**Gantry crane training station: product brief**

**Who it is for**
- Technical schools that teach PLC control, and need a process that moves, sorts and can go wrong safely.
- It is a bench-scale container yard: a crane serves a railway, a storage yard and a driverless truck.

**What it must do**
- Three student groups work at once, on crane, train and truck. Each needs a controller, voltage and current meters, open terminals, a power cut-off and an emergency stop.
- Containers pass between train, yard and truck without a hand touching them.
- At least 20 containers in several colours, with at least 14 places in the yard.
- A 32 inch screen on a VESA 100 mount shows the process.

**Targets**
- Crane: payload 0.2 kg, travel 500 x 350 mm, lift 310 mm. Both level travels run at 50 mm/s; the hoist at 25 mm/s or more.
- Train: a run of at least 800 mm, at 60 mm/s or more.
- Truck: a closed lap, and 4 hours of driving on one charge.
- Size: at most 2,900 x 1,400 mm on the bench, and 1,450 mm high.
- Mass: at most 160 kg, which the benches carry.
- A pull of 200 N at the highest point must not loosen or tip it.

**Supply and safety**
- 220 V single phase, at most 360 W, with 30 mA residual-current protection and earthed metalwork.
- Any emergency stop halts all motion and keeps a lifted load up. Controllers stay live, so that students can read the fault.
- Moving parts run on 24 V or less.

**Setting**
- Dry, heated classroom; daily use by beginners.
- Controllers fit 35 mm rail to EN 60715, and stops fit the standard 22 mm hole.

**Business**
- 20 stations a year, built to order.
- Middle price: cost matters, but schools expect industrial components and easy repair.

# The design

## What the yard asks of the crane

The payload is 0.2 kg, and hook block and yoke bring the lifted mass to about 0.3 kg, or 3 N. Strength is therefore easy. Reach, repeatable pick-up and careless hands decide the design.

I put track, truck lane and yard side by side under the crane. From the track to the farthest yard column is 325 mm, within the 350 mm of cross travel. Eight yard rows at 50 mm pitch span 350 mm, within the 500 mm of long travel. A carried container rises until its underside is about 302 mm over the deck. The highest obstacle, a container on the truck, ends at 166 mm.

## Choices that shape the station

| Question | Chosen | Alternative, and why it loses |
|---|---|---|
| Crane | Fixed portal, bridge on top | Travelling gantry: some 5 kg on the bridge's 120 mm base, 460 mm high, tips at 5 x 9.81 x 60 / 460 = 6.4 N |
| Long travel | One motor, cross shaft, a belt on each side | One belt: the rear carriages stand 60 mm apart on a 520 mm span, so front drag loads them 8.7 times over |
| Pick-up | Stiff wire yoke, pockets in the containers | Magnet: needs current at the hook, and drops its load if the stop cuts it |
| Truck | Both bogies driven and steered | Front steering: at 45 degrees, axles 310 mm apart need 310 mm bends, and two of them fill the 623 mm between the long straights |
| Train supply | 24 V through the rails | Battery: one more thing to charge, on a vehicle that never leaves its track |

The three control positions stand in a wall along the deck's rear edge, where students see panel and process together. Its bays are 400, 790 and 400 mm wide, and the screen hangs over the middle one.

## Moving the bridge and trolley

Six 30 x 30 legs carry two 20 x 40 runways. The bridge runs on MGN12 rails with three carriages, and the trolley on two more rails.

Each travel has a NEMA 17 stepper and a 20-tooth GT2 pulley, which moves 40 mm a turn. At 50 mm/s it turns at 75 rpm. At a working torque of 0.3 N m the belt pulls 0.3 / 0.00637 = 47 N. Accelerating 4 kg at 0.5 m/s² takes 2 N, so rail drag and dirt have ample margin.

The 8 mm cross shaft keeps the bridge square. With 0.2 N m over 461 mm it twists 0.003 rad, which is 0.02 mm at the belt.

## Lifting without dropping or spinning

Both ends of one cord wind on a 24 mm drum, and a sheave lies in the bight. The two falls resist spinning, which matters because the claws must meet two pockets.

- Force: 0.6 N m / 0.0125 m = 48 N, against 3 N.
- Speed: 25 rpm on a 12.5 mm radius gives 33 mm/s.
- Stall: 1.2 / 0.0125 = 96 N, or 48 N in each fall of a 300 N cord.

The worm gear is self-locking, so a power cut leaves the load hanging. At the top, the block tilts a hinged plate away from an inductive switch, which cuts hoisting whatever the program does. The belt hanger is the hard stop.

The yoke goes down in the gap behind a container, the bridge draws it into the pockets, and the hoist lifts. The reverse lets go.

## Train and truck

The train's 60 rpm motor drives one axle through 1:1 gears: 22 mm wheels give 69 mm/s. The motor could push 0.2 / 0.011 = 18 N, but rubber tyres under about 7 N grip only some 4 N. The estimated drag is 1 N.

The truck's four gear motors give 0.06 / 0.03 = 2 N each. Each bogie turns 105 degrees either way, and the lap needs 100. Two studs under each steering axis straddle the raised guide strip, and a line sensor gives its direction.

## Power, stops and moving cables

Mains passes a 30 mA breaker plug, a T6.3 A fuse and a breaker in each bay. The crane's supply gives 4.2 A and carries 0.6 for the PLC, 0.25 for sensors, 2.4 for motors and 0.4 for modem and charger: 3.65 A.

The three stop buttons lie in series and drop two force-guided relays, which cut the 24 V motors. The PLCs stay live. The truck stops when its radio run signal lapses.

Cables climb the rear legs in clips. High-flex flat cables roll in 30 mm channels to bridge and trolley, between plug-in junction boxes.

## Making twenty a year

At this volume I avoid moulds, castings and dies of my own. The deck plank is the largest exception: nine planks of 2.6 m at 2.0 kg/m make 47 kg a station, or 0.94 t a year, which justifies a die. Slot strips, panel edging, wagon boards and track rails also have sections of their own, whose dies are not costed.

| Pieces | Material | Process, and what it asks |
|---|---|---|
| Deck planks | 6063-T6 | Extruded: one constant section, anodised, then drilled |
| Bearers, sill, wall, portal, bridge | 6063-T6 | Stock T-slot profile, sawn; end screws enter the cores |
| Slot strips, panel edging | PVC | Extruded, cut to length |
| Panels | Stainless 304 | Laser, flat |
| Covers, cabinet floor | 5052-H32 | Laser; covers bent once |
| Motor, end and trolley plates | 6061-T6 | Cut from plate |
| Bearing blocks, drum cheeks | 6061-T6 | Milled, pockets bored from one side |
| Drum; sheave, draw pins | 6061-T6; brass | Turned |
| Track rails | Nickel silver | Sawn, drilled |
| Containers | PETG | Printed; their end pockets would need slides in a mould |
| Truck bogies | PA12 | Printed |

Motors, guides, belts, bearings, PLCs, supplies, meters, switches, screen and truck electronics are bought.

## Building and reaching it again

1. Screw planks to bearers face down; add feet, end rail, legs and charger case.
2. Lay track, kerbs, strip and yard.
3. Build the runway frame with its cross shaft, and set it on the legs.
4. Set the train on its rails; add bridge, trolley and hook block.
5. Build the wall on its sill, and screw it to the bearers from above.
6. Fit ladder, conduit and truck, then wire and test.

Each back cover comes off with four screws and only its earth lead. A new trolley belt is clamped to its hanger on the bench, and the hanger is screwed on from above, once the hoist's hood is off its four screws.

## Against the brief

| Target | Verdict |
|---|---|
| Payload 0.2 kg | Met: 48 N at the hook against 3 N; the yoke's 1.5 mm wire sees 1 N x 29 mm / 0.33 mm³ = 88 MPa, and steel yields above 200 |
| Travel 500 x 350, lift 310 mm | Met: the rails leave the carriages 620 - 105.4 = 514.6 and 410 - 45.4 = 364.6 mm, and the limit switches can be set along their slots; the top switch's range varies by a fifth, which can trip it 1.7 mm early, so the hook's travel starts 3 mm lower, where the empty yoke still clears the deck: 313 - 1.7 = 311.3 mm of lift |
| Crane speeds | Met: 50 mm/s level, 33 hoisting against 25 |
| Train 800 mm, 60 mm/s | Met: 880 mm, 69 mm/s |
| Closed lap | To be tested |
| 4 hours of driving | To be tested: 4 Ah / 0.8 A = 5 h, less what the truck's stop relay and its receiver draw |
| Containers, yard places | Met: 26 in six colours against 20, and 16 against 14 |
| Transfer without hands | To be tested |
| Three working positions | Missed, though the fittings are there: the crane bay's breaker also cuts the train's motor and the truck's radio; train and truck must draw 24 V from their own bays, and each bay needs its own stop relays, which any of the three buttons drops; a contact for each bay in every button, and room for relays and cables, have to be worked out |
| VESA 100, 35 mm rail, 22 mm stops | Met: 32 inch screen on M4 screws at 100 x 100, rail 35 x 7.5, holes 22.3 |
| 2,900 x 1,400 x 1,450 mm | Met: 2,600 x 1,272 x 1,295 |
| 160 kg | Estimated at 130 kg; to be weighed |
| 200 N at the top | To be tested. The sill's screws see 200 x 1.24 = 248 N m and hold at most 1,020; posts and tipping are open, and must be calculated first |
| 220 V, 360 W | Met: about 200 W with everything running, taking 85 % efficient supplies: 60 for the screen + (88 + 2 x 15) / 0.85 |
| Residual current, earthing | 30 mA met; continuity through anodised joints to be tested; the coat insulates, so slot nuts from M5 up have points that cut through it, toothed washers lie under the legs' screws, and planks and profiles are drilled after anodising; bridge and trolley, at 24 V, meet the portal only through greased guides, so each needs an earth lead, whose way along the flat cables has to be worked out |
| Moving parts at 24 V or less | Met: 24 V on crane and train, 7.2 V on the truck |
| Stop halts all, load stays up | Crane and train by relay; missed for the truck, which relies on radio and its controller; a separate radio link, which the stop relays switch off, must drop a relay that cuts its motors, with neither PLC nor truck controller between; how soon the link lapses, and where relay and receiver fit, have to be worked out |
| Middle price | Not costed; parts, dies and hours must be priced before release |
| Daily use by beginners | To be tested, above all on cord, flat cables and printed pockets |

These weak spots stay open:

- Steps are counted without an encoder, so a blocked bridge is lost until it homes again; each level travel needs an encoder.
- Guides and bearings have no seals but those they are sold with; a test must show how they wear.
- The truck has 2.5 mm to the kerb and 3.5 mm to the yard plate in its lane, less 0.5 mm of play at the studs, and 5 degrees of spare steering. It can lap only after the train has drawn forward, which calls for an interlock between their controllers.

## Fingers at the drum, and a truck that may not stop

The drum can pull in a finger with up to 96 N, and a screen only toward the operator would leave three sides and the top open. A clear hood therefore closes the hoist all round and above. The cables enter through a notch, behind which a bar of the hoist's bed leaves a gap of 8 mm.

The model below still lacks the truck's relay and radio link, the separate feeds and stop relays, the earth leads to bridge and trolley, and the encoders. All but the encoders hold up release.

design.py (build123d, millimetres) builds the pieces and their assembly, and ends with product, the parts list, where each made piece names the folder of its shop programs. Part 1 of 7:

FILE: design.py
"""Gantry crane training station: deck, wall of control panels, portal with bridge, trolley and hoist, train and container yard.

x runs from the wall across the track, y along the track. Heights are measured from the top of the deck.
"""
import math
from collections import namedtuple
from contextlib import contextmanager

from build123d import *


PX, NX, PY, NY, UP, DOWN = (Vector(v) for v in ((1, 0, 0), (-1, 0, 0), (0, 1, 0), (0, -1, 0), (0, 0, 1), (0, 0, -1)))
STANDING, HANGING = (Align.CENTER, Align.CENTER, Align.MIN), (Align.CENTER, Align.CENTER, Align.MAX)
SIDES = (-1, 1)


def grid(w, h, u=0, v=0):
    return [(u + a * w / 2, v + b * h / 2) for a in SIDES for b in SIDES]


def pair(w, u=0, v=0):
    return [(u + s * w / 2, v) for s in SIDES]


# ---------------------------------------------------------------- stock and standards
Series = namedtuple("Series", "cell slot lip cavity depth web bore corner screw")
S20 = Series(20, 6.2, 1.8, 11, 6.1, 1.8, 4.2, 1.5, 5)  # T-slot profile, slot 6
S30 = Series(30, 8.2, 2.2, 16.5, 9, 2.4, 6.8, 2, 8)  # T-slot profile, slot 8
JOINT_THREAD = {S20: 14, S30: 22}
STRIP_WALL, STRIP_BARB, STRIP_RIM, CAP_T = 0.8, 0.3, 0.5, 2.5
FOIL, GA18, GA16, GA14, GA12, GA11, PLATE5, PLATE6, PLATE8 = 0.3, 1.21, 1.52, 1.9, 2.66, 3.04, 4.76, 6.35, 7.94  # stock sheet
PANE, GLAZING, SLAB = 3, 6, 8  # stock plastic sheet
PITCH = {1.6: 0.35, 3: 0.5, 4: 0.7, 5: 0.8, 6: 1, 8: 1.25}
TAP_DRILL = {3: 2.5, 4: 3.3, 5: 4.2, 6: 5, 8: 6.8}
CLEAR = {3: 3.4, 4: 4.5, 5: 5.5, 6: 6.6, 8: 8.5}
COUNTERBORE = {5: 9, 6: 10.5, 8: 13.5}
CAP_HEAD = {1.6: (3, 1.5), 3: (5.5, 2.5), 4: (7, 3), 5: (8.5, 4), 6: (10, 5), 8: (13, 6)}  # ISO 4762: head, key
BUTTON_HEAD = {3: (5.7, 1.65, 2), 4: (7.6, 2.2, 2.5), 5: (9.5, 2.75, 3), 8: (14, 4.4, 5)}  # ISO 7380: head, height, key
SUNK_HEAD = 6.72  # ISO 10642 M3
WASHER_T, WIDE_WASHER_T = 1, 2  # ISO 7089 M5, ISO 7093 M8
EARTH_RING, TOOTHED_T, LUG_T, STUD_FLANGE = {4: (4.3, 8), 8: (8.4, 15)}, {4: 0.5, 8: 0.8}, 0.8, 0.8  # DIN 6798 washers, ring terminals, ISO 13918 studs
NUT = {3: (5.5, 2.4), 4: (7, 3.2), 5: (8, 4.7)}  # ISO 4032
LOCK_NUT_H = {5: 6.2}  # ISO 7040
BEARINGS = {624: (4, 13, 5), 626: (6, 19, 6), 698: (8, 19, 6)}
PRESS, RUNNING, SLIP, FLAT, COUPLING_SCREW = 0.015, 0.2, 0.02, 0.5, 4
BRACKET_LEG, BRACKET_W, BRACKET_WALL, BRACKET_HOLE = 28, 20, 4.5, 16  # corner bracket 2028
GUIDE_W, GUIDE_H, GUIDE_PITCH, GUIDE_END, GUIDE_SEAT = 12, 8, 25, 10, 3.5  # MGN12 rail
CARRIAGE_L, CARRIAGE_W, CARRIAGE_H, CARRIAGE_HOLES, CARRIAGE_THREAD = 45.4, 27, 13, 20, 3.5  # MGN12H carriage
NEMA_W, NEMA_L, NEMA_HOLES, NEMA_PILOT, NEMA_SHAFT, NEMA_SHAFT_L, NEMA_SOCKET = 42, 40, 31, 22, 5, 24, 27  # NEMA 17
PULLEY_TEETH, BELT_PITCH, PULLEY_R, PULLEY_D, PULLEY_L, PULLEY_HUB, PULLEY_MID = 20, 2, 6.1, 16, 16, 7.5, 11  # GT2
BELT_W, BELT_T, IDLER_W = 6, 0.6, 8.5
CLAMP_TEETH, TOOTH_L, TOOTH_W, TOOTH_H = 12, 8, 1.2, 0.8  # grooves for the teeth of a GT2 belt
SWITCH_L, SWITCH_W, SWITCH_T, SWITCH_SEAT = 27, 10, 6, 3  # flat inductive limit switch
SWITCH_SPOT, SWITCH_GAP = 9, 1.5  # from its screw to where it senses, and to its steel target: half of its range
JUNCTION_L, JUNCTION_W, JUNCTION_H, JUNCTION_HOLES = 36, 22, 14, 28
GROMMET_HOLE, GROMMET_BORE, BUSH_WALL = 12, 9, 0.8
RISER_PORT, FEED_PORT, EAR_PORT, TROLLEY_PORT = (12, 12), (6, 6), (20, 8), (14, 6)  # bushed cable ways
LOOM_W, LOOM_H, CLIP_BASE, CLIP_ZS = 11.2, 5.2, 0.7, (110, 290)  # cable clips
FEEDER_D, MAINS_D = 6.5, 6  # IEC 60227 cords: 3G1.0 ahead of the breakers, 3G0.75 after them
SADDLE_L, SADDLE_W, SADDLE_SEAT, SADDLE_LANE = 28, 12, 3, 8.5  # twin saddles for the feeders

# ---------------------------------------------------------------- deck
FOOT_D, FOOT_H, FOOT_XS = 40, 25, (-670, 370)
PLANKS, PLANK_W, PLANK_H, GROOVE_PITCH, GROOVE = 9, 120, 30, 30, 0.8
PLANK_SKIN, PLANK_RIB, PLANK_BOX, PLANK_FLOOR = 3, 2.5, 22, 7
DECK_X0, DECK_Y1, DECK_L = -633, 1680, 2600
DECK_Z = FOOT_H + S30.cell + PLANK_H
SILL_X = DECK_X0 - S30.cell
DECK_W = PLANKS * PLANK_W + 2 * S30.cell
PLANK_XS = [DECK_X0 + PLANK_W * (k + 0.5) for k in range(PLANKS)]
BEARER_YS = (-600, 80, 720, 1400)
SILL_SLOT_XS = [SILL_X + s * S30.cell / 2 for s in SIDES]
# The wall is screwed down from above, through the sill's front slot at every bearer and its rear slot beyond the wall's ends: at 4 kN a slot nut, it bears 1000 N m
SILL_SCREWS = [(x, y + s * S30.cell / 2) for x, ys, sides in ((SILL_SLOT_XS[1], BEARER_YS, SIDES), (SILL_SLOT_XS[0], BEARER_YS[:1], [-1]), (SILL_SLOT_XS[0], BEARER_YS[-1:], SIDES)) for y in ys for s in sides]
END_RAIL_Y, END_RAIL_XS = DECK_Y1 - S30.cell / 2, [PLANK_XS[k] + PLANK_W / 4 for k in (0, 3, 8)]
TAPE_W, TAPE_T, TAPE_R, ROAD_Y = 18, 2, 75, 1200  # the guide line is a raised strip
TAPE_LINE = [(-493, -546), (-493, -335), (-323, -195), (-323, ROAD_Y), (300, ROAD_Y), (300, -75), (212, -165), (212, -305), (300, -395), (300, -546)]
KERB_W, KERB_H, KERB_T = 20, 15, 2
LONG_KERB_X, LONG_KERB_Y, LONG_KERB_L, LONG_KERB_SCREWS = -388, 1260, 1300, (50, 450, 850, 1250)
CROSS_KERB_X, CROSS_KERB_Y, CROSS_KERB_L, CROSS_KERB_SCREWS = -426, -494, 550, (16, 256, 496)  # its foot points away from the road
KERB_SCREW = 12
YARD_X, YARD_Y, YARD_W, YARD_L, YARD_COLUMN, YARD_ROW = -182, 350, 190, 410, 94, 50
YARD_SCREWS = [(-80, -198), (-80, 198)]
YARD = [["Red", "Blue", "Blue", "Orange", "Lime", "Green", "Blue", "Red"], ["Red", "Blue", "Blue", "Orange", None, None, None, "Blue"]]
BOX_L, BOX_W, BOX_H, BOX_WALL, BOX_NOTCH, BOX_NOTCH_H = 58, 30, 45, 1.8, 40, 5  # container
POCKET_DEPTH, POCKET_LIP, POCKET_H, POCKET_SEAT, POCKET_SEAT_H = 5, 4, 4.5, 3, 1.5  # a lifting pocket in each end, open to the far side
STRAY_RED, STRAY_YELLOW = (-47, -624), (-272, -857)
CASE_X, CASE_Y, CASE_L, CASE_W, CASE_BARS = -320, -795, 300, 210, (-140, 24, 140)  # glazed case
CASE_SIDE = (CASE_W - S20.cell) / 2
CASE_FIXINGS = [(-110, CASE_SIDE), (130, -CASE_SIDE)]
LID_SCREWS = [(x, s * (CASE_SIDE - 15)) for x in CASE_BARS[:2] for s in SIDES]
LID_KNOB, LID_SEAM, LID_PLAY = (64, 70), CASE_BARS[1] + 5.5, 0.5  # the lid of the second bay lifts off
CASE_PORT, CASE_PORT_V = (8, 8), 77  # the cable way through the bars
MODULE_L, MODULE_W, MODULE_H, MODULE_HOLES, MODEM_AT, CHARGER_AT = 56, 30, 14, 66, (-100, -20), (-45, -20)  # the truck's radio modem and charger
MODULE_SCREWS = [(u, v + s * MODULE_HOLES / 2) for u, v in (MODEM_AT, CHARGER_AT) for s in SIDES]
SPARES, CHARGE_PLUG_AT = {"Blue": (82, -80), "Orange": (82, -30)}, (100, 45)  # what lies under the lid
CONDUIT_D, CONDUIT_WALL, CONDUIT_L, CONDUIT_Y, CONDUIT_SKEW = 40, 2, 240, -708, 15
CONDUIT_CLIP_W, CONDUIT_CLIP_T, CONDUIT_CLIP_SCREW = 14, 1.5, 29
STATION_AT, STATION_L, STATION_W, STATION_H, STATION_HOLES, STATION_PITCH, STATION_BUTTON = (408, 335), 106, 68, 53, 118, 36, 24  # two-button station

# ---------------------------------------------------------------- wall
WALL_X, WALL_Y0, WALL_H, MEMBER = SILL_X - S30.cell / 2, -553, 730, 2 * S30.cell
SIDE_BAY, MID_BAY, MID_PANEL_H = 400, 790, 520
TOWER_H = 1210
SIDE_PANEL_H = WALL_H - 2 * MEMBER
WALL_L = 2 * SIDE_BAY + MID_BAY + 4 * MEMBER
WALL_MID, WALL_BACK = WALL_Y0 + WALL_L / 2, WALL_X - S30.cell / 2
END_POST_YS = [WALL_MID + s * (WALL_L - MEMBER) / 2 for s in SIDES]
MID_POST_YS = [WALL_MID + s * (MID_BAY + MEMBER) / 2 for s in SIDES]
SIDE_BAY_YS = [WALL_MID + s * (MID_BAY / 2 + MEMBER + SIDE_BAY / 2) for s in SIDES]
BOTTOM_RAIL_L, MID_POST_L = WALL_L - 2 * MEMBER, TOWER_H - MEMBER
SIDE_RAIL_Z, MID_RAIL_ZS = WALL_H - MEMBER / 2, (1.5 * MEMBER + MID_PANEL_H, TOWER_H - MEMBER / 2)
CORES = (-S30.cell / 2, S30.cell / 2)
BOTTOM_SCREW_Z = MEMBER / 2 + CORES[1]
HEADER_Y0, HEADER_L, HEADER_H = MID_POST_YS[1] + MEMBER / 2, 493, 860
HEADER_POST_Y, HEADER_Z = HEADER_Y0 + HEADER_L + S30.cell / 2, HEADER_H - S30.cell / 2
HEADER_DEPTH, HEADER_PANE_L, HEADER_END_H = 102, 240, 160
HEADER_BACK_X, HEADER_LOW_Z = WALL_BACK - HEADER_DEPTH - S30.cell / 2, HEADER_H - HEADER_END_H + S30.cell / 2
PANEL_LAP = 5
PANEL_X = WALL_X + GA16 / 2
CABINET_GAP = 42
CABINET_X = WALL_BACK - CABINET_GAP - S30.cell / 2
CABINET_BACK, CABINET_RAIL_L = CABINET_X - S30.cell / 2, WALL_L - 2 * S30.cell
CABINET_YS = [WALL_MID + s * (WALL_L - S30.cell) / 2 for s in SIDES]
CABINET_RAIL_ZS, CABINET_TIE_ZS = (S30.cell / 2, WALL_H - S30.cell / 2), (BOTTOM_SCREW_Z, WALL_H - BOTTOM_SCREW_Z)
COVER_GAP, COVER_SEAM, COVER_SCREWS, FLOOR_SCREW_PITCH, MID_COVER_L = 1.5, 1, 400, 330, MID_BAY
SIDE_COVER_L = (WALL_L - MID_COVER_L) / 2 - COVER_SEAM
COVER_YS = [WALL_MID + k * (WALL_L - SIDE_COVER_L) / 2 for k in (-1, 0, 1)]
WIRE_X, DUCT_Z, JUMPER_DEPTH, GLAND_X, PLUG_X, PLUG_Y, PLUG_T = -709, -36, 64, -714, -812, -330, 30  # wiring, mains gland and plug
MONITOR_W, MONITOR_H, MONITOR_T, MONITOR_BEZEL, MONITOR_CHIN, MONITOR_X, MONITOR_Z = 776, 500, 45, 42, 22, -711, 894
VESA, MOUNT_H = 100, 130  # VESA 100
MOUNT_SCREW = (MID_BAY + S30.cell) / 2
Layout = namedtuple("Layout", "width height breaker meters supply plc terminals stop")  # across from the bay's middle, and height
SIDE_LAYOUT = Layout(SIDE_BAY, SIDE_PANEL_H, (-158, 567), [(-80, 519), (0, 578), (80, 519)], (-18, 395), (0, 249), (-10, 134), (-172, 88))
MID_LAYOUT = Layout(MID_BAY, MID_PANEL_H, (75, 412), [(-252, 410), (-172, 470), (-92, 410), (285, 402)], (230, 290), (0, 249), (-10, 134), (-355, 88))
METER_W, METER_H, METER_BODY_W, METER_BODY_H, METER_DEPTH, CUT_PLAY = 66, 36, 60, 30, 32, 0.6
BREAKER_W, BREAKER_H, BREAKER_NOSE, BREAKER_DEPTH, STRAP_SCREW, STRAP_W = 36, 80, 45, 50, 31, 20
SUPPLY_L, SUPPLY_W, SUPPLY_T, SUPPLY_STEP, SUPPLY_HOLES = 199, 98, 38, 22, (120, 80)
PLC_L, PLC_W, PLC_T, DIN_W, DIN_H, DIN_L, DIN_HOLES = 130, 90, 75, 35, 7.5, 128, 100  # rail EN 60715
PORT_U = PLC_L / 2 + 16  # the wires of PLC and terminal strip go through the panel here
TERMINAL_L, TERMINAL_W, TERMINAL_T, TERMINAL_POLES, TERMINAL_PITCH, TERMINAL_HOLES = 286, 22, 18, 30, 8.8, 277
TERMINAL_SEAM = 5 * TERMINAL_PITCH  # after the twentieth pole
TERMINAL_PEGS = [(k * (TERMINAL_POLES / 2 - 1) * TERMINAL_PITCH, 0) for k in (-1, 0, 1)]
STOP_HOLE, STOP_HEAD, STOP_COLLAR, STOP_DEPTH, STOP_STROKE = 22.3, 36, 52, 45, 4  # IEC 60947-5-1, 22 mm
GEAR_PLATE_L, GEAR_PLATE_H, GEAR_PLATE_Z, GEAR_PLATE_SCREWS = 456, 122, 249, (SIDE_BAY + S30.cell, 70)
DRIVER_L, DRIVER_BODY, DRIVER_W, DRIVER_T, DRIVER_HOLES, DRIVER_US = 86, 70, 55, 21, 79, (-165, -100)
BOARD_L, BOARD_W, BOARD_T, BOARD_HOLES, BOARD_U, BOARD_V, STANDOFF_H = 160, 88, 1.6, (150, 78), 10, 9, 8
BOARD_PLUGS = {"supply": (60, 39), "train plc": (27, 37), "crane plc": (-BOARD_U, 37), "drivers": (-56, 39),
               "stop": (60, -39), "buttons": (44, -39), "sensors": (26, -39), "train": (10, -39), "ends": (-6, -39), "limits": (-24, -39), "crane": (-52, -39)}
MAINS_U, MAINS_HOLES = 155, 36
GRIPS, GRIP_HOLES, GRIP_JAW = [(sum(DRIVER_US) / 2, -55), (8, -55)], 122, 108  # relieve the field cables under drivers and board
EARTH_U, PANEL_EARTH, COVER_EARTH_Z, FLOOR_EARTH, DECK_EARTH_X = 110, (150, 175), 300, (GLAND_X, -495), -615  # earth terminals
FLOOR_PORTS = [(WIRE_X, SIDE_BAY_YS[0] - u) for u in (*DRIVER_US, EARTH_U, *(BOARD_U + BOARD_PLUGS[name][0] for name in ("buttons", "sensors", "train", "ends", "limits", "crane")))] + [(WIRE_X, y + PORT_U) for y in SIDE_BAY_YS]
SADDLE_Y, SADDLE_ZS, SADDLE_YS, LINK_Z, LINK_CLIP_YS = END_POST_YS[0] + CORES[1], (410, 580), range(-450, 801, 250), 150, (-200, 50, 300)  # where feeders and links between the bays run
FLOOR_SCREWS, GLAND = [(CABINET_X, y + s * FLOOR_SCREW_PITCH / 2) for y in COVER_YS for s in SIDES], (GLAND_X, SIDE_BAY_YS[0] - MAINS_U)

# ---------------------------------------------------------------- portal and long travel
LEG_H, LEG_YS, SPAN, FRONT_X = 420, (15, 335, 655), 520, -15
REAR_X, PORTAL_X, PORTAL_Y = FRONT_X - SPAN, FRONT_X - SPAN / 2, LEG_YS[1]
RUNWAY_L, BEAM_L = 730, SPAN - S20.cell
RUNWAY_Y0, RUNWAY_Y1 = PORTAL_Y - RUNWAY_L / 2, PORTAL_Y + RUNWAY_L / 2
RUNWAY_Z, RUNWAY_TOP = LEG_H + S20.cell, LEG_H + 2 * S20.cell
LOW_SLOT, HIGH_SLOT = RUNWAY_Z - S20.cell / 2, RUNWAY_Z + S20.cell / 2
LONG_GUIDE_L, LONG_GUIDE_EVERY = 620, 4
BUFFER_D, BUFFER_L, BUFFER_THREAD = 15, 15, 6
SHAFT_Y, SHAFT_D, SHAFT_L, LONG_CENTRES, BELT_IN = 652, 8, 533, 630, 19.5
BLOCK_L, BLOCK_W, BLOCK_T, BLOCK_HOLES, SHOULDER_D = 50, 25, 10, 36, 16
COLLAR_D, COLLAR_L = 11, BELT_IN - BLOCK_T - (PULLEY_L - PULLEY_MID)
PILLAR_D, MOTOR_PILLAR_L, MOTOR_PILLARS = 10, 35, 54
LONG_COUPLING, HOIST_COUPLING = (19, 25, NEMA_SHAFT, SHAFT_D), (14, 22, 6, 6)  # outside, length and both bores
TRAY_W, TRAY_T, TRAY_END, TRAY_ACCESS = 30, 3, 40, 8  # square channels that guide the flat cables
LONG_TRAY_Y, LONG_TRAY_L, CROSS_TRAY_X, CROSS_TRAY_L = 25, 580, -485, 415
LONG_LOOP, CROSS_LOOP, FLAT_CABLE_T = 340, 230, 1  # both runs of a rolling flat cable together, and its thickness
LONG_TRAVEL, CROSS_TRAVEL, LIFT, TRAIN_TRAVEL = 500, 350, 310, 880
LIFT_SPARE = 3  # the empty yoke goes this much lower, as the top switch can trip 1.7 early
SLING_SLACK, SLING_STEP = 5, 25  # to let go of a standing container, the claws sink 4 of these 5 out of their seats, and the bridge draws them 25 into the gap behind it

# ---------------------------------------------------------------- bridge, from its middle line
BRIDGE_Y, BRIDGE_L, GIRDER_Y, END_PLATE_L, END_PLATE_OUT = 430, 120, 50, 130, 15
CARRIAGE_YS, LONG_GUIDE_YS = {REAR_X: (-30, 30), FRONT_X: (-42,)}, {REAR_X: PORTAL_Y, FRONT_X: PORTAL_Y - 20}  # the bridge stands on three carriages
FRONT_CARRIAGE_L, FAR_GIRDER_L, FAR_GIRDER_SCREW_IN = 32, BEAM_L - 12, 30
END_PLATE_Z = RUNWAY_TOP + CARRIAGE_H
END_PLATE_TOP = END_PLATE_Z + PLATE5
GIRDER_Z = END_PLATE_TOP + S20.cell / 2
GIRDER_TOP = GIRDER_Z + S20.cell / 2
CROSS_TRAY_Z = GIRDER_TOP - TRAY_T - TRAY_W
GIRDER_SCREW_IN, CLAMP_IN = 19, S20.cell / 2 + BELT_IN  # inward from a runway's middle
CROSS_MOTOR_IN, CROSS_CENTRES, CROSS_BELT_Y, CROSS_PULLEY_Z = 61, 430, 28, 481.5
CROSS_IDLER_IN, CROSS_BELT_Z = SPAN - CROSS_MOTOR_IN - CROSS_CENTRES, CROSS_PULLEY_Z + PULLEY_MID
CLAMP_L, CLAMP_W, CLAMP_HOLES = 20, 25, 12
BELT_BLOCK_H, CLAMP_REACH = END_PLATE_Z - HIGH_SLOT - PULLEY_R - BELT_T, BELT_IN - SWITCH_T - SWITCH_GAP
CROSS_GUIDE_X, CROSS_GUIDE_L, CROSS_GUIDE_EVERY = -301, 410, 5
BUMPER_D, BUMPER_H, EAR_OUT = 12, 10, 25

# ---------------------------------------------------------------- trolley and hoist, from the trolley's middle
TROLLEY_X, TROLLEY_L, TROLLEY_W, HOOD_H, HOOD_NOTCH = -327, 160, 132, 59, (14, 28)
TROLLEY_Z = GIRDER_TOP + CARRIAGE_H
TROLLEY_TOP = TROLLEY_Z + GA11
BED_X, BED_L, BED_SCREW_Y = 40, 114, 10
BED_Z, BED_CROSS_L = TROLLEY_TOP + S20.cell / 2, 2 * BED_X - S20.cell
HOOD_BAR, HOOD_BAR_X, HOOD_BAR_SCREW_Y = 10, 65, 14
DOG_H, DOG_W, DOG_L, DOG_HOLES, DOG_SCREW = 30, 17, 34, 20, 12
HOOK_X, CORD_D, CORD_X = 6, 1, 5
DOGS = [(63, -TROLLEY_W / 2), (HOOK_X, S20.cell / 2 - GIRDER_Y + SWITCH_T + SWITCH_GAP)]
LONG_SWITCH_YS = [PORTAL_Y + s * ((LONG_TRAVEL + CLAMP_W) / 2 + SWITCH_SPOT) for s in SIDES]  # each can be set along its slot
CROSS_SWITCH_XS = [CROSS_GUIDE_X + HOOK_X + s * ((CROSS_TRAVEL + DOG_L) / 2 + SWITCH_SPOT) for s in SIDES]
DRUM_D, DRUM_RIM, DRUM_BAY, DRUM_MID, DRUM_FLANGE, DRUM_HUB_D, DRUM_L = 24, 32, 8, 5, 2.5, 9, 29
DRUM_Y, DRUM_Z, DRUM_SHAFT_D, DRUM_SHAFT_L = (DRUM_D + CORD_D) / 2, 546.5, 6, 65
CHEEK_W, CHEEK_H, CHEEK_T, CHEEK_HOLES = 30, 47, 8, 16
WORM_HOLES = [(u, v) for u in (-9, 24) for v in (-9, 9)]  # gearbox face, M3 on 33 x 18
HOIST_PLATE_SCREWS, HOIST_MOTOR_X = (-9, 24), -BED_X - S20.cell / 2 - GA11
HANGER_Y, HANGER_SCREW_Y, HANGER_HOLES = CROSS_BELT_Y - PULLEY_R - BELT_T, 31, 10
TRIP_Z, TRIP_W, TRIP_NOSE, TRIP_TAIL, TRIP_SLOT, TRIP_SWING = 455.5, 30, -16, 55, (20, 6), 15  # the plate that the hook block lifts
TRIP_Y, TRIP_PIN_Z, TRIP_TOP, TRIP_PIN, TRIP_PIN_L = 32, TRIP_Z + PLATE6 / 2, TRIP_Z + PLATE6, 3, 24  # its hinge
HANGER_Z0 = TRIP_PIN_Z + PLATE6 / 2 / math.cos(math.radians(TRIP_SWING)) + (TRIP_Y - HANGER_Y + GA11) * math.tan(math.radians(TRIP_SWING))
TOP_SWITCH_Y, TOP_SWITCH_Z, HANGER_WIRE = TRIP_TAIL - SWITCH_W / 2, TRIP_TOP + SWITCH_GAP + SWITCH_T, (-7.5, 474)
TRIP_EAR, TRIP_LUG_SCREWS = 4, (470, 477)
TROLLEY_EAR_Y = (BRIDGE_L + TRAY_W) / 2
HOOK_BLOCK_Z, HOOK_BLOCK_D, HOOK_BLOCK_HEAD, HOOK_BLOCK_GAP, HOOK_TIE_Z = 279, 34, 15, 6, 41
CROSSHEAD_L, CROSSHEAD_H, CROSSHEAD_BOLTS = 20, 10, 11
SHEAVE_Z, SHEAVE_D, SHEAVE_PITCH_D, SHEAVE_W, SHEAVE_GROOVE, SHEAVE_PIN, CORD_HOLE = 23, 24, 20, 5.6, 2.4, 6, 1.5
HOOK_BOLTS = [*pair(CROSSHEAD_BOLTS, 0, CROSSHEAD_H / 2), (0, SHEAVE_Z), (0, HOOK_TIE_Z)]
HOOK_WIRE, HOOK_IN, HOOK_SHANK, HOOK_THREAD, HOOK_R, HOOK_KNEE, HOOK_WRAP = 3, 7, 17, 11, 6, 60, 255
HOOK_BOTTOM = HOOK_BLOCK_Z + HOOK_IN - HOOK_SHANK - 2 * HOOK_R * math.sin(math.radians(HOOK_KNEE)) - HOOK_R
LATCH_W, LATCH_L, LATCH_R, LATCH_FREE = 6, 21.3, 1.2, 3  # bent 3 degrees less than it sits, it bears on the inside of the tip with 0.9 N
SLING_WIRE, SLING_R, SLING_HALF, SLING_SLOPE, SLING_DROP, SLING_CLAW = 1.5, 2.5, 32.5, 46, 7, 6.5
SLING_RISE = SLING_HALF * math.tan(math.radians(SLING_SLOPE))
SLING_LINE = [(SLING_CLAW - SLING_HALF, 0), (-SLING_HALF, 0), (-SLING_HALF, SLING_DROP), (0, SLING_DROP + SLING_RISE), (SLING_HALF, SLING_DROP), (SLING_HALF, 0), (SLING_HALF - SLING_CLAW, 0)]
SLING_Z = HOOK_BOTTOM + (HOOK_WIRE + SLING_WIRE) / 2 + SLING_R * (1 / math.cos(math.radians(SLING_SLOPE)) - 1) - SLING_RISE - SLING_DROP
LOAD_Z = SLING_Z + SLING_WIRE / 2 * math.hypot(1, POCKET_SEAT_H / POCKET_SEAT) - POCKET_SEAT_H + POCKET_LIP - BOX_H

# ---------------------------------------------------------------- ladder
LADDER_X, LADDER_LEAN, LADDER_W, STILE_W, STILE_T, STILE_L = -8, 20, 80, 7, 3, 470
RUNG_D, RUNGS = 2.5, range(34, 427, 28)
HANDRAIL_D, HANDRAIL_OUT, HANDRAIL_FROM, HANDRAIL_L, BALUSTER_D, BALUSTERS = 3.5, 34, 10, 410, 2, range(20, 357, 112)
BRACE_X, BRACE_Z, BRACE_W = -268, 311, 10
LEAN_SIN, LEAN_COS = math.sin(math.radians(LADDER_LEAN)), math.cos(math.radians(LADDER_LEAN))
LADDER_Y, LADDER_FOOT, LADDER_FOOT_L, LADDER_FOOT_SCREWS = RUNWAY_Y1 + GA14 + STILE_T / 2, 8, LADDER_W - STILE_T, (16, 59)
FOOT_FIXING, *STILE_FIXINGS = [(LADDER_X - z * LEAN_SIN / LEAN_COS, z) for z in (LADDER_FOOT / 2, BRACE_Z, LOW_SLOT)]

# ---------------------------------------------------------------- track and vehicles, from each vehicle's middle
TRACK_X, GAUGE, RAIL_Y1, RAIL_L, RAIL_TOP, RAIL_FOOT, RAIL_FOOT_T, RAIL_WEB, RAIL_SCREW = -460, 80, 1622, 1770, 12, 18, 2, 3, 5.2
SLEEPER_L, SLEEPER_W, SLEEPERS = 104, 14, range(15, RAIL_L, 290)
TRACK_SENSORS, ROAD_SENSOR, SENSOR_H = [(-400, -52), (-400, BRIDGE_Y)], (-262, 600), 17  # they count passing wheels
FEED_X, FEED_Y = 24, RAIL_Y1 - SLEEPERS[4] + 20
WHEEL_D, WHEEL_RIM_D, WHEEL_HUB_D, WHEEL_HUB, WHEEL_RIM, WHEEL_L = 22, 26, 7, 1.5, 1.5, 8.8
TYRE_W, TYRE_T, TYRE_AT, WHEEL_BORE, LOCO_SHOULDER_D = 4, 1.5, 3.4, 3.94, 10.5
AXLE_D, AXLE_L, AXLE_Z = 4, 87, RAIL_TOP + WHEEL_D / 2
WAGON_YS, WAGON_L, WAGON_W, WAGON_AXLES, WAGON_Z, WAGON_LIP = (-33, 221, 475), 212, 92, (-85, -40, 40, 85), 48, 10
SOLE_X, SOLE_L, SOLE_H, SOLE_SCREW_Y = 30, 200, 30, 54
LOAD_PITCH, WAGON_LOADS = 54, [None, ["Green", "Red", "Blue", "Green"], ["Blue", "Orange", "Red", "Green"]]
SIDING_H, SIDING_T, SIDING_WALL, SIDING_TONGUE, SIDING_Z = 100, 7, 1.6, 10, 42
SIDING_L, TIE_YS, TIE_Z, TIE_H, TIE_T = WAGON_L + 2 * SIDING_T, (-36, 36), 121, 20, 5
DRAW_Y, DRAWBAR_HOLES, DRAWBAR_W = 97, 60, 12
DRAW_PIN_D, DRAW_PIN_L, DRAW_HEAD_D, DRAW_HEAD_H, DRAW_EYE = 5, 5, 9, 2, 5.3  # a drawbar swings on its pins and can rise 2 mm
LOCO_Y, LOCO_L, LOCO_H, LOCO_NOSE_R, LOCO_AXLE, LOCO_Z, LOCO_SKIRT, LOCO_ARCH_R = 672, 144, 122, 66, 48, 38, 27, 14.5
LOCO_FLOOR_L, LOCO_FLOOR_TOP, LOCO_FRAME_L, LOCO_FRAME_H, LOCO_FRAME_SCREW = 140, LOCO_Z + PLATE6, 120, 25, 22
LOCO_BAR, LOCO_BAR_YS, LOCO_SIDE_SCREW = 8, (-62, -6), 64
LOCO_DOOR_Y, LOCO_DOOR_W, LOCO_LIGHTS, LOCO_TRIM, LOCO_STEP = -33, 52, [(49, 94), (100, 108)], 4, (-17, 33, 22, 5)  # a tall window, a transom over it, and a foothold below
LOCO_DOOR_Z, LOCO_DOOR_H = (LOCO_LIGHTS[0][0] + LOCO_LIGHTS[1][1]) / 2, LOCO_LIGHTS[1][1] - LOCO_LIGHTS[0][0]
LOCO_BAR_Z, LOCO_DRAW_Y = LOCO_H - GA16 - LOCO_BAR / 2, WAGON_YS[2] + DRAW_Y + DRAWBAR_HOLES - LOCO_Y
MODULE, TEETH, BACKLASH, GEAR_FACE, GEAR_HUB, GEAR_HUB_D, GEAR_X = 1, 36, 0.1, 5, 7, 12, 12
TRAIN_MOTOR_X, TRAIN_MOTOR_Z, TRAIN_MOTOR_L, TRAIN_MOTOR_HOLES = 8, AXLE_Z + MODULE * TEETH + 0.2, 50, 17
MOTOR_ANGLE_H, MOTOR_ANGLE_W, MOTOR_ANGLE_T, MOTOR_ANGLE_Y, MOTOR_ANGLE_L, MOTOR_ANGLE_SCREWS, MOTOR_ANGLE_SCREW = 25, 20, 2, 8, 56, (6, 20), 12
WIPER_W, WIPER_BLOCK_L, WIPER_BLOCK_H, WIPER_Y, WIPER_SCREW, WIPER_R = 7, 22, 12, -20, 5, 1
WIPER_FREE = 5  # degrees that the leaf is bent further than it sits: its tip is pushed back 2.4 mm, and presses with 0.4 N
TRAIN_DOG_X, TRAIN_DOG_Y, TRAIN_DOG_W, TRAIN_DOG_L, TRAIN_DOG_HOLES, OVERRUN = -14, 8, 12, 30, 14, 7
TRAIN_DOG_H, END_X = LOCO_Z - SWITCH_T - SWITCH_GAP, TRACK_X + TRAIN_DOG_X
DOG_REACH = [LOCO_Y + TRAIN_DOG_Y + TRAIN_TRAVEL / 2 + s * (TRAIN_TRAVEL + TRAIN_DOG_L) / 2 for s in SIDES]  # its leading face at each end of the run
END_SWITCH_YS, END_WIRE_YS, END_BUFFER_YS = ([y + s * beyond for s, y in zip(SIDES, DOG_REACH)] for beyond in (-SWITCH_SPOT, -SWITCH_SPOT - SWITCH_L, OVERRUN + BUFFER_D / 2))

# ---------------------------------------------------------------- guided truck, from its middle: x along the road, y across
TRUCK_X, TRUCK_PIVOT, TRUCK_W, TRUCK_TAIL, STEER = -77, 155, 84, 195, 105  # the near corner of the line asks 100 degrees of a bogie
TRUCK_RANGE = [x - s * (TAPE_R + TRUCK_PIVOT) - TRUCK_X for s, (x, _) in zip(SIDES, TAPE_LINE[3:5])]  # until a bogie enters a bend
TRUCK_WHEEL_D, TRUCK_WHEEL_W, TRUCK_RIM_D, TRUCK_HUB_D, TRUCK_HUB_L, TRUCK_HUB_GAP = 60, 12, 53, 5.4, 14, 0.5
CHASSIS_Z, NECK_W, NECK_END, TRUCK_SILL_L = 75, 44, 24, 200
CHASSIS_TOP, TRUCK_AXLE_Z, TRUCK_SILL_Y = CHASSIS_Z + GA11, TRUCK_WHEEL_D / 2, (TRUCK_W - S30.cell) / 2
TRUCK_SILL_SCREWS = grid(104, 2 * TRUCK_SILL_Y, -33)
BATTERY_U, BATTERY_L, BATTERY_W, BATTERY_H, BATTERY_SEAT, BATTERY_Z = 17, 134, 72, 21, 3, CHASSIS_Z - S30.cell
BATTERY_SCREWS = grid(BATTERY_L - 14, 2 * TRUCK_SILL_Y, BATTERY_U)
SOCKET_L, SOCKET_W, SOCKET_H, SOCKET_DROP = 16, 16, 8, 3  # XT60
CAB_U, CAB_L, CAB_WALL, CAB_POST_H, CAB_POSTS, CAB_NOTCH = 19, 68, 2.4, 60, 54, (30, 8)  # the hood over the controller
CAB_TOP, MAIN_SWITCH, MAIN_SWITCH_D = CHASSIS_TOP + CAB_POST_H + CAB_WALL, (21, 50), 12
BATTERY_PORT = (CAB_U - CAB_POSTS / 2, -7.5)
CONTROLLER_L, CONTROLLER_W, CONTROLLER_H, CONTROLLER_SCREWS = 44, 64, 12, grid(36, 2 * TRUCK_SILL_Y, CAB_U)
TRUCK_BEAM_U, TRUCK_BEAM_Y, LOAD_DECK_U, LOAD_DECK_Z, TONGUE_W = 54, (TRUCK_W - S20.cell) / 2, 81, CHASSIS_TOP + 2 * S20.cell, 22
TRUCK_BEAM_SCREWS, LOAD_DECK_TOP = grid(60, 2 * TRUCK_BEAM_Y, 145), LOAD_DECK_Z + GA11
GUARD_D, GUARD_R, GUARD_L, GUARD_H, GUARD_Y, GUARD_U = 4, 6, 100, 22, 37, (LOAD_DECK_U + TRUCK_TAIL) / 2
BEACON_U, BEACON_Y, BEACON_Z, BEACON_D, BEACON_H, BEACON_TAB = 67, 30, 124, 22, 24, 33
SERVO_L, SERVO_W, SERVO_H, SERVO_SHAFT, SERVO_HEAD, SERVO_EARS, SERVO_EAR_T, SERVO_HOLES = 40, 20, 38, 10, 10, 54, 2.5, (48, 10)  # standard servo
SERVO_MID, SPLINE_D, HORN_D, HORN_T, HORN_DROP, HORN_HOLES = SERVO_SHAFT - SERVO_L / 2, 6, 24, 3, 16, 18
N20_W, N20_T, N20_L, N20_BOSS, N20_SHAFT, N20_SHAFT_L, N20_HOLES, N20_THREAD = 12, 10, 24, 4, 3, 10, 9, 2.5  # N20 gear motor
BOGIE_L, BOGIE_W, BOGIE_WALL, BOGIE_FLOOR, BOGIE_ROOF, BOGIE_Z, BOGIE_TOP = 30, 56, 2, 4, 5, 5, CHASSIS_TOP - HORN_DROP  # 85 over the wheels, in a lane of 91
SHOE_D, SHOE_PLAY, SHOE_Z = 6, 0.5, 0.5  # two studs under each steering axis, astride the guide line
EYE_X, EYE_L, EYE_W, EYE_H, EYE_HOLES, EYE_PLUG, NOSE_T = 28, 14, 44, 7, 34, (8, 18, 9), 3  # line sensor
BOGIE_LEAD_D, BOGIE_LEAD_X, BOGIE_LOOP_X = 2.6, 18, 45  # its lead is clipped close to the steering axis, and loops above the wheels


# ================================================================ features that many pieces share
Bore = namedtuple("Bore", "kind at along d depth")  # kind: plain, pointed, flat, sunk, reamed, tapped (through) or blind (tapped)


def through(kind, d, t, points):
    """Holes down through a plate of thickness t."""
    return [Bore(kind, (u, v, t), DOWN, d, t) for u, v in points]


def core_threads(s, cells, length, ends=(0, 1)):
    return [Bore("tapped", ((k - (cells - 1) / 2) * s.cell, 0, end * length), DOWN if end else UP, s.screw, JOINT_THREAD[s]) for k in range(cells) for end in ends]


def cross_bolt(s, at, along, cells=1, screw=None):
    """A counterbored hole across a profile; the head seats on the last core that the screw passes."""
    screw = screw or s.screw
    return [Bore("flat", at, along, COUNTERBORE[screw], (cells - 1) * s.cell + s.depth), Bore("plain", at, along, CLEAR[screw], cells * s.cell)]


def pilot_depth(bore):
    return bore.depth + 3 * PITCH[bore.d]


def drill(bores):
    """Cuts the holes into the piece that is being built."""
    alike = {}
    for b in bores:
        alike.setdefault(b._replace(at=None, along=None), []).append(Plane(b.at, z_dir=b.along))
    for b, mouths in alike.items():
        with Locations(*mouths):
            Cylinder(b.d / 2, b.depth, align=STANDING, mode=Mode.SUBTRACT)
            if b.kind == "blind":
                Cylinder(TAP_DRILL[b.d] / 2, pilot_depth(b), align=STANDING, mode=Mode.SUBTRACT)
            if b.kind == "pointed":
                with Locations((0, 0, b.depth)):
                    Cone(b.d / 2, 0, 0.3 * b.d, align=STANDING, mode=Mode.SUBTRACT)
            if b.kind == "sunk":
                Cone(SUNK_HEAD / 2, b.d / 2, (SUNK_HEAD - b.d) / 2, align=STANDING, mode=Mode.SUBTRACT)


def mirrored(half):
    """A closed outline from its right half."""
    return [*half, *[(-u, v) for u, v in reversed(half) if u]]


def outline(points):
    turn = sum(a[0] * b[1] - a[1] * b[0] for a, b in zip(points, [*points[1:], points[0]]))
    with BuildSketch() as face:
        Polygon(*(points if turn > 0 else points[::-1]), align=None)
    return face.sketch


def turned(points):
    """The half section (radius, height) of a round piece."""
    return Plane.XZ * outline(points)


def slotted(s, cells=1):
    """The section of a T-slot profile of one or two cells."""
    half, web = s.cell / 2, s.web / math.sqrt(2)
    core = half - s.depth
    slot = outline(mirrored([(core - web, core), (s.cavity / 2, s.cavity / 2 + web), (s.cavity / 2, half - s.lip), (s.slot / 2, half - s.lip), (s.slot / 2, half)]))
    quarter = [(s.depth, core - web), (half - s.cavity / 2 - web, s.cavity / 2), (half - s.cavity / 2 - web, half - s.lip)]
    void = outline(mirrored([*[(u, -v) for u, v in reversed(quarter)], *quarter]))
    with BuildSketch() as section:
        RectangleRounded(cells * s.cell, s.cell, s.corner)
        for side in SIDES:
            with Locations((side * (cells - 1) * half, 0)):
                Circle(s.bore / 2, mode=Mode.SUBTRACT)
                for angle in (0, 180, -90 * side):
                    add(slot, rotation=angle, mode=Mode.SUBTRACT)
        if cells == 2:
            add(void, mode=Mode.SUBTRACT)
    return section.sketch


def barbed_leg(s):
    edge, tip = s.slot / 2, -s.lip - 2.4
    return [(edge, 0), (edge, -s.lip), (edge + STRIP_BARB, -s.lip), (edge - 0.2, tip), (edge - STRIP_WALL, tip), (edge - STRIP_WALL, -STRIP_WALL)]


def strip_section(s):
    """A cover strip that snaps in behind the lips of a slot, until its rim lies on them."""
    rim = s.slot / 2 + STRIP_RIM
    return outline(mirrored([(rim, STRIP_RIM), (rim, 0), *barbed_leg(s)[:-1], (s.slot / 2 - STRIP_WALL, STRIP_RIM - STRIP_WALL)]))


def gasket_section():
    """A strip that holds the edge of a panel. It stands on the slot's floor with two feet, and snaps in behind the lips."""
    gap = GA16 / 2
    foot = [(gap + STRIP_WALL, -STRIP_WALL), (gap + STRIP_WALL, -S30.depth), (gap, -S30.depth), (gap, -PANEL_LAP - STRIP_WALL)]
    return outline(mirrored([(gap, -PANEL_LAP), (gap, 0), *barbed_leg(S30), *foot]))


def plank_section():
    edge, box = PLANK_W / 2, PLANK_BOX / 2
    top = [(0, -GROOVE), (GROOVE, 0), (GROOVE_PITCH - GROOVE, 0), (GROOVE_PITCH, -GROOVE), (GROOVE_PITCH + GROOVE, 0), (edge - GROOVE, 0), (edge, -GROOVE)]
    ribs = [(edge, -PLANK_H), (edge - PLANK_RIB, -PLANK_H), (edge - PLANK_RIB, -PLANK_SKIN), (box, -PLANK_SKIN), (box, -PLANK_H)]
    with BuildSketch() as section:
        add(outline(mirrored(top + ribs)))
        with Locations((0, (PLANK_FLOOR - PLANK_H - PLANK_SKIN) / 2)):
            Rectangle(PLANK_BOX - 2 * PLANK_RIB, PLANK_H - PLANK_SKIN - PLANK_FLOOR, mode=Mode.SUBTRACT)
    return section.sketch


def siding_section():
    """A hollow, grooved wagon board with a tongue along its top."""
    face, body, groove = SIDING_T / 2, SIDING_H - SIDING_TONGUE, 0.5
    grooves = [p for v in (GROOVE_PITCH, 2 * GROOVE_PITCH) for p in ((face, v - groove), (face - groove, v), (face, v + groove))]
    with BuildSketch() as section:
        add(outline(mirrored([(face, 0), *grooves, (face, body), (SIDING_WALL, body), (SIDING_WALL, SIDING_H)])))
        with Locations((0, body / 2)), GridLocations(0, GROOVE_PITCH - 0.7, 1, 3):
            Rectangle(SIDING_T - 2 * SIDING_WALL, GROOVE_PITCH - 2.5, mode=Mode.SUBTRACT)
    return section.sketch


def rail_section():
    return outline(mirrored([(RAIL_FOOT / 2, 0), (RAIL_FOOT / 2, RAIL_FOOT_T), (RAIL_WEB / 2, RAIL_FOOT_T), (RAIL_WEB / 2, RAIL_TOP - PANE)]))


def angle_section(w, h, t):
    return outline([(0, 0), (w, 0), (w, t), (t, t), (t, h), (0, h)])


def tray_section():
    return outline([(0, 0), (TRAY_W, 0), (TRAY_W, TRAY_W), (TRAY_W - TRAY_T, TRAY_W), (TRAY_W - TRAY_T, TRAY_T), (TRAY_T, TRAY_T), (TRAY_T, TRAY_W), (0, TRAY_W)])


def folded(line, t, radius=None):
    """The section of a sheet folded along a middle line; the inside radius is one thickness unless it is given."""
    points, radius = [Vector(p) for p in line], radius or t
    normals = [UP.cross(b - a).normalized() for a, b in zip(points, points[1:])]
    mitres = [normals[0], *[(a + b) / (1 + a.dot(b)) for a, b in zip(normals, normals[1:])], normals[-1]]
    left, right = ([p + m * (s * t / 2) for p, m in zip(points, mitres)] for s in (1, -1))
    with BuildSketch() as section:
        add(outline([(p.X, p.Y) for p in left + right[::-1]]))
        for k in range(1, len(points) - 1):
            inner, outer = (left[k], right[k]) if normals[k - 1].cross(normals[k]).Z > 0 else (right[k], left[k])
            fillet(section.vertices().sort_by_distance(inner)[0], radius)
            fillet(section.vertices().sort_by_distance(outer)[0], radius + t)
    return section.sketch


def gear_section():
    """Involute teeth, 20 degrees."""
    pitch_r, pressure = MODULE * TEETH / 2, math.radians(20)
    base_r, root_r, tip_r = pitch_r * math.cos(pressure), pitch_r - 1.25 * MODULE, pitch_r + MODULE

    def flank(r, side, tooth):
        roll = math.acos(min(base_r / r, 1))
        half = (math.pi * MODULE / 2 - BACKLASH) / (2 * pitch_r) + math.tan(pressure) - pressure - math.tan(roll) + roll
        angle = 2 * math.pi * tooth / TEETH + side * half
        return r * math.cos(angle), r * math.sin(angle)

    with BuildSketch() as section:
        with BuildLine():
            for k in range(TEETH):
                for s in SIDES:
                    ThreePointArc(flank(root_r, s, k), flank(pitch_r, s, k), flank(tip_r, s, k))
                Line(flank(tip_r, -1, k), flank(tip_r, 1, k))
                Line(flank(root_r, 1, k), flank(root_r, -1, k + 1))
        make_face()
    return section.sketch


def panel_ports(layout):
    """Where wires pass through a panel: at the PLC's two rows of terminals, under the terminal strip, and beside a supply on its front, for mains and 24 V apart."""
    ports = [(PORT_U, layout.plc[1] + s * (PLC_W / 2 - 12)) for s in (1, -1)] + [(PORT_U, layout.terminals[1] - 26)]
    return ports + [(layout.supply[0] - SUPPLY_L / 2 - 19, layout.supply[1] + s * 20) for s in (1, -1)] * (layout is SIDE_LAYOUT)


def panel_face(layout):
    with BuildSketch() as face:
        with Locations((0, MEMBER + layout.height / 2)):
            RectangleRounded(layout.width + 2 * PANEL_LAP, layout.height + 2 * PANEL_LAP, 2)
        with Locations(*layout.meters):
            Rectangle(METER_BODY_W + CUT_PLAY, METER_BODY_H + CUT_PLAY, mode=Mode.SUBTRACT)
        with Locations(layout.breaker):
            Rectangle(BREAKER_W + CUT_PLAY, BREAKER_NOSE + CUT_PLAY, mode=Mode.SUBTRACT)
        with Locations(layout.stop):
            Circle(STOP_HOLE / 2, mode=Mode.SUBTRACT)
        with Locations(*panel_ports(layout)):
            Circle(GROMMET_HOLE / 2, mode=Mode.SUBTRACT)
        with Locations(*pair(2 * STRAP_SCREW, *layout.breaker), *grid(*SUPPLY_HOLES, *layout.supply), *pair(DIN_HOLES, *layout.plc), *pair(TERMINAL_HOLES, *layout.terminals)):
            Circle(CLEAR[3] / 2, mode=Mode.SUBTRACT)
    return face.sketch


def guide_holes(length):
    gaps = (length - 2 * GUIDE_END) // GUIDE_PITCH
    return [GUIDE_PITCH * (k - gaps / 2) for k in range(gaps + 1)]


def tray_screws(length):
    return TRAY_END, length - TRAY_END


def tray_holes(length, screw_height, box):
    """The screws lie flush in one wall and are reached through the other; a junction box stands on the floor."""
    return ([b for v in tray_screws(length) for b in (Bore("plain", (TRAY_W, screw_height, v), NX, TRAY_ACCESS, TRAY_T), Bore("sunk", (TRAY_T, screw_height, v), NX, CLEAR[3], TRAY_T))]
            + [Bore("plain", (TRAY_W / 2, 0, box + s * JUNCTION_HOLES / 2), PY, CLEAR[3], TRAY_T) for s in SIDES])

# ================================================================ drilled holes and folds, in each piece's own coordinates
RISER_X, RISER_YS = -555, (372, 690)  # the crane's cables climb behind the rear legs
STATION_SCREWS = [(STATION_AT[0], STATION_AT[1] + s * STATION_HOLES / 2) for s in SIDES]
DECK_HOLES = [
    *[("plain", CLEAR[8], x, y) for x in (REAR_X, FRONT_X) for y in LEG_YS],
    *[("plain", CLEAR[8], x, END_RAIL_Y) for x in END_RAIL_XS],
    *[("plain", RISER_PORT[0], RISER_X, y) for y in RISER_YS],
    *[("tapped", 3, TRACK_X + s * (GAUGE / 2 + RAIL_SCREW), RAIL_Y1 - v) for s in SIDES for v in SLEEPERS],
    *[("plain", FEED_PORT[0], TRACK_X + s * FEED_X, FEED_Y) for s in SIDES],
    *[hole for x, y in (*TRACK_SENSORS, ROAD_SENSOR) for hole in (("tapped", 3, x, y - 5), ("plain", 5, x, y + 5))],
    *[(kind, d, END_X, y) for kind, d, ys in (("tapped", 3, END_SWITCH_YS), ("plain", FEED_PORT[0], END_WIRE_YS), ("plain", CLEAR[5], END_BUFFER_YS)) for y in ys],
    *[("tapped", 3, *p) for p in STATION_SCREWS], ("plain", FEED_PORT[0], *STATION_AT),
    *[("tapped", 3, LONG_KERB_X + KERB_SCREW, LONG_KERB_Y - v) for v in LONG_KERB_SCREWS],
    *[("tapped", 3, CROSS_KERB_X + v, CROSS_KERB_Y + KERB_SCREW) for v in CROSS_KERB_SCREWS],
    *[("tapped", 3, YARD_X + u, YARD_Y + v) for u, v in YARD_SCREWS],
    *[("tapped", 3, FOOT_FIXING[0], LADDER_Y + STILE_T / 2 + v) for v in LADDER_FOOT_SCREWS],
    *[("plain", CLEAR[5], CASE_X + u, CASE_Y + v) for u, v in CASE_FIXINGS],
    *[("tapped", 3, CASE_X + u, CASE_Y + v) for u, v in MODULE_SCREWS],
]
PLANK_HOLES = [[Bore("tapped", (0, -PLANK_H, DECK_Y1 - y - CORES[1]), PY, 5, PLANK_FLOOR) for y in BEARER_YS]
               + [Bore(kind, (x - middle, 0, DECK_Y1 - y), NY, d, PLANK_SKIN) for kind, d, x, y in DECK_HOLES if abs(x - middle) < PLANK_W / 2] for middle in PLANK_XS]
POST_SCREW_YS = [y + c for y in END_POST_YS for c in CORES] + [HEADER_POST_Y]
TOWER_SCREW_YS = [y + c for y in MID_POST_YS for c in CORES]
SILL_HOLES = ([Bore("plain", (CORES[0], -S30.cell / 2, DECK_Y1 - y), PY, CLEAR[8], S30.cell) for y in POST_SCREW_YS + TOWER_SCREW_YS]
              + [Bore("plain", (x - SILL_X, S30.cell / 2, DECK_Y1 - y), NY, d, depth) for x, y in SILL_SCREWS for d, depth in ((COUNTERBORE[5], S30.lip), (CLEAR[5], S30.cell))])  # heads pass the lips, and seat on the slot's floor
BEARER_HOLES = ([b for x in PLANK_XS for b in cross_bolt(S30, (CORES[1], -S30.cell / 2, x - WALL_BACK), PY, screw=5)]
                + [Bore("pointed", (c, S30.cell / 2, x - WALL_BACK), NY, CLEAR[5], S30.depth + 1) for x in SILL_SLOT_XS for c in CORES])  # room for the tips of the sill's screws
LONG_KERB_HOLES, CROSS_KERB_HOLES = ([Bore("plain", (KERB_SCREW, KERB_T, v), NY, CLEAR[3], KERB_T) for v in screws] for screws in (LONG_KERB_SCREWS, CROSS_KERB_SCREWS))
RAIL_HOLES = [Bore("plain", (RAIL_SCREW, 0, v), PY, CLEAR[3], RAIL_FOOT_T) for v in SLEEPERS]
CASE_SIDE_HOLES = [b for u in CASE_BARS for s in SIDES for b in cross_bolt(S20, (s * S20.cell / 2, -S20.cell / 2, CASE_L / 2 + u), PY)]
CASE_BAR_HOLES = core_threads(S20, 2, CASE_W - 2 * S20.cell)
CASE_PORT_HOLES = [Bore("plain", (0, S20.cell / 2, CASE_W / 2 - S20.cell + CASE_PORT_V), NY, CASE_PORT[0], S20.cell)]

END_POST_HOLES = [b for z in (BOTTOM_SCREW_Z, *(SIDE_RAIL_Z + c for c in CORES)) for b in cross_bolt(S30, (-S30.cell, 0, z), PX, 2)] + core_threads(S30, 2, WALL_H, [0])
MID_POST_HOLES = ([b for z in MID_RAIL_ZS for c in CORES for b in cross_bolt(S30, (-S30.cell, 0, z + c - MEMBER), PX, 2)]
                  + [b for c in CORES for b in cross_bolt(S30, (S30.cell, 0, SIDE_RAIL_Z + c - MEMBER), NX, 2)] + core_threads(S30, 2, MID_POST_L, [0]))
FAR_MID_POST_HOLES = cross_bolt(S30, (S30.cell, 0, HEADER_Z - MEMBER), NX, 2) + MID_POST_HOLES
BOTTOM_RAIL_HOLES = ([Bore("plain", (-S30.cell, 0, y - WALL_Y0 - MEMBER), PX, CLEAR[8], MEMBER) for y in TOWER_SCREW_YS]
                     + [b for b in core_threads(S30, 2, BOTTOM_RAIL_L) if b.at[0] > 0])
SIDE_RAIL_HOLES, MID_RAIL_HOLES = core_threads(S30, 2, SIDE_BAY), core_threads(S30, 2, MID_BAY)
HEADER_RAIL_HOLES, CABINET_RAIL_HOLES = core_threads(S30, 1, HEADER_L), core_threads(S30, 1, CABINET_RAIL_L)
HEADER_POST_HOLES = cross_bolt(S30, (0, S30.cell / 2, HEADER_Z), NY) + core_threads(S30, 1, HEADER_H, [0])
HEADER_BACK_RAIL_HOLES = cross_bolt(S30, (-S30.cell / 2, 0, S30.cell / 2), PX, screw=6)
HEADER_BACK_POST_HOLES = HEADER_BACK_RAIL_HOLES + cross_bolt(S30, (-S30.cell / 2, 0, HEADER_END_H - S30.cell / 2), PX, screw=6)
CABINET_POST_HOLES = ([b for z in CABINET_RAIL_ZS for b in cross_bolt(S30, (0, -S30.cell / 2, z), PY)]
                      + [b for z in CABINET_TIE_ZS for b in cross_bolt(S30, (-S30.cell / 2, 0, z), PX, screw=6)])
COVER_LIP, COVER_OVER = WALL_BACK - CABINET_BACK - 1, COVER_GAP + GA18 / 2
COVER_FOLD = [(-GA18 / 2, 0), (-GA18 / 2, WALL_H + COVER_OVER), (COVER_LIP, WALL_H + COVER_OVER)]
MID_COVER_FOLD = [*COVER_FOLD[:-1], (MONITOR_X - CABINET_BACK - 1, WALL_H + COVER_OVER)]
MOUNT_FOLD = mirrored([(MOUNT_SCREW + 12, -GA12 / 2), (MID_BAY / 2 - 2, -GA12 / 2), (MID_BAY / 2 - 2, MONITOR_X - WALL_BACK - GA12 / 2)])
STRAP_FOLD = mirrored([(STRAP_SCREW + 6, -GA16 / 2), (BREAKER_W / 2 + 2.5, -GA16 / 2), (BREAKER_W / 2 + 2.5, -BREAKER_DEPTH - GA16 / 2)])
BOARD_POSTS = [*grid(*BOARD_HOLES), (-15, -28), (18, -28)]  # the last two back the field terminals
BOARD_SCREWS = [(BOARD_U + u, BOARD_V + v) for u, v in BOARD_POSTS]
DRIVER_SCREWS = [(u, s * DRIVER_HOLES / 2) for u in DRIVER_US for s in SIDES]
GRIP_SCREWS = [p for grip in GRIPS for p in pair(GRIP_HOLES, *grip)]
GEAR_PLATE_HOLES = through("tapped", 3, GA11, DRIVER_SCREWS + GRIP_SCREWS + BOARD_SCREWS + pair(MAINS_HOLES, MAINS_U)) + through("tapped", 4, GA11, [(EARTH_U, 0)])

LEG_HOLES, END_BEAM_HOLES = core_threads(S30, 1, LEG_H, [0]), core_threads(S20, 2, BEAM_L)
RUNWAY_HOLES = [b for v in (S20.cell / 2, RUNWAY_L - S20.cell / 2) for s in SIDES for b in cross_bolt(S20, (s * S20.cell / 2, -S20.cell / 2, v), PY)]
REAR_RUNWAY_HOLES = RUNWAY_HOLES + [Bore("flat", (S20.cell / 2, -S20.cell / 2, SHAFT_Y - RUNWAY_Y0), PY, SHAFT_D + 1, S20.cell)]
BLOCK_SCREW_HOLES = through("plain", CLEAR[5], BLOCK_T, pair(BLOCK_HOLES))
LONG_TRAY_HOLES = tray_holes(LONG_TRAY_L, LOW_SLOT - LEG_H, RISER_YS[0] - LONG_TRAY_Y) + [Bore("plain", (TRAY_W / 2, 0, RISER_YS[0] - LONG_TRAY_Y), PY, RISER_PORT[0], TRAY_T)]
CROSS_TRAY_HOLES = tray_holes(CROSS_TRAY_L, GIRDER_Z - CROSS_TRAY_Z, CROSS_GUIDE_X - CROSS_TRAY_X)
CARRIAGE_SCREWS = {x: [p for y in ys for p in grid(CARRIAGE_HOLES, CARRIAGE_HOLES, 0, y)] for x, ys in CARRIAGE_YS.items()}
FRONT_GIRDER_SCREWS = [(-GIRDER_SCREW_IN, -GIRDER_Y), (-FAR_GIRDER_SCREW_IN, GIRDER_Y)]
CROSS_MOTOR_SCREWS = grid(NEMA_HOLES, NEMA_HOLES, -CROSS_MOTOR_IN, CROSS_BELT_Y)
MOTOR_PLATE_HOLES = through("plain", CLEAR[3], PLATE5, grid(NEMA_HOLES, NEMA_HOLES))
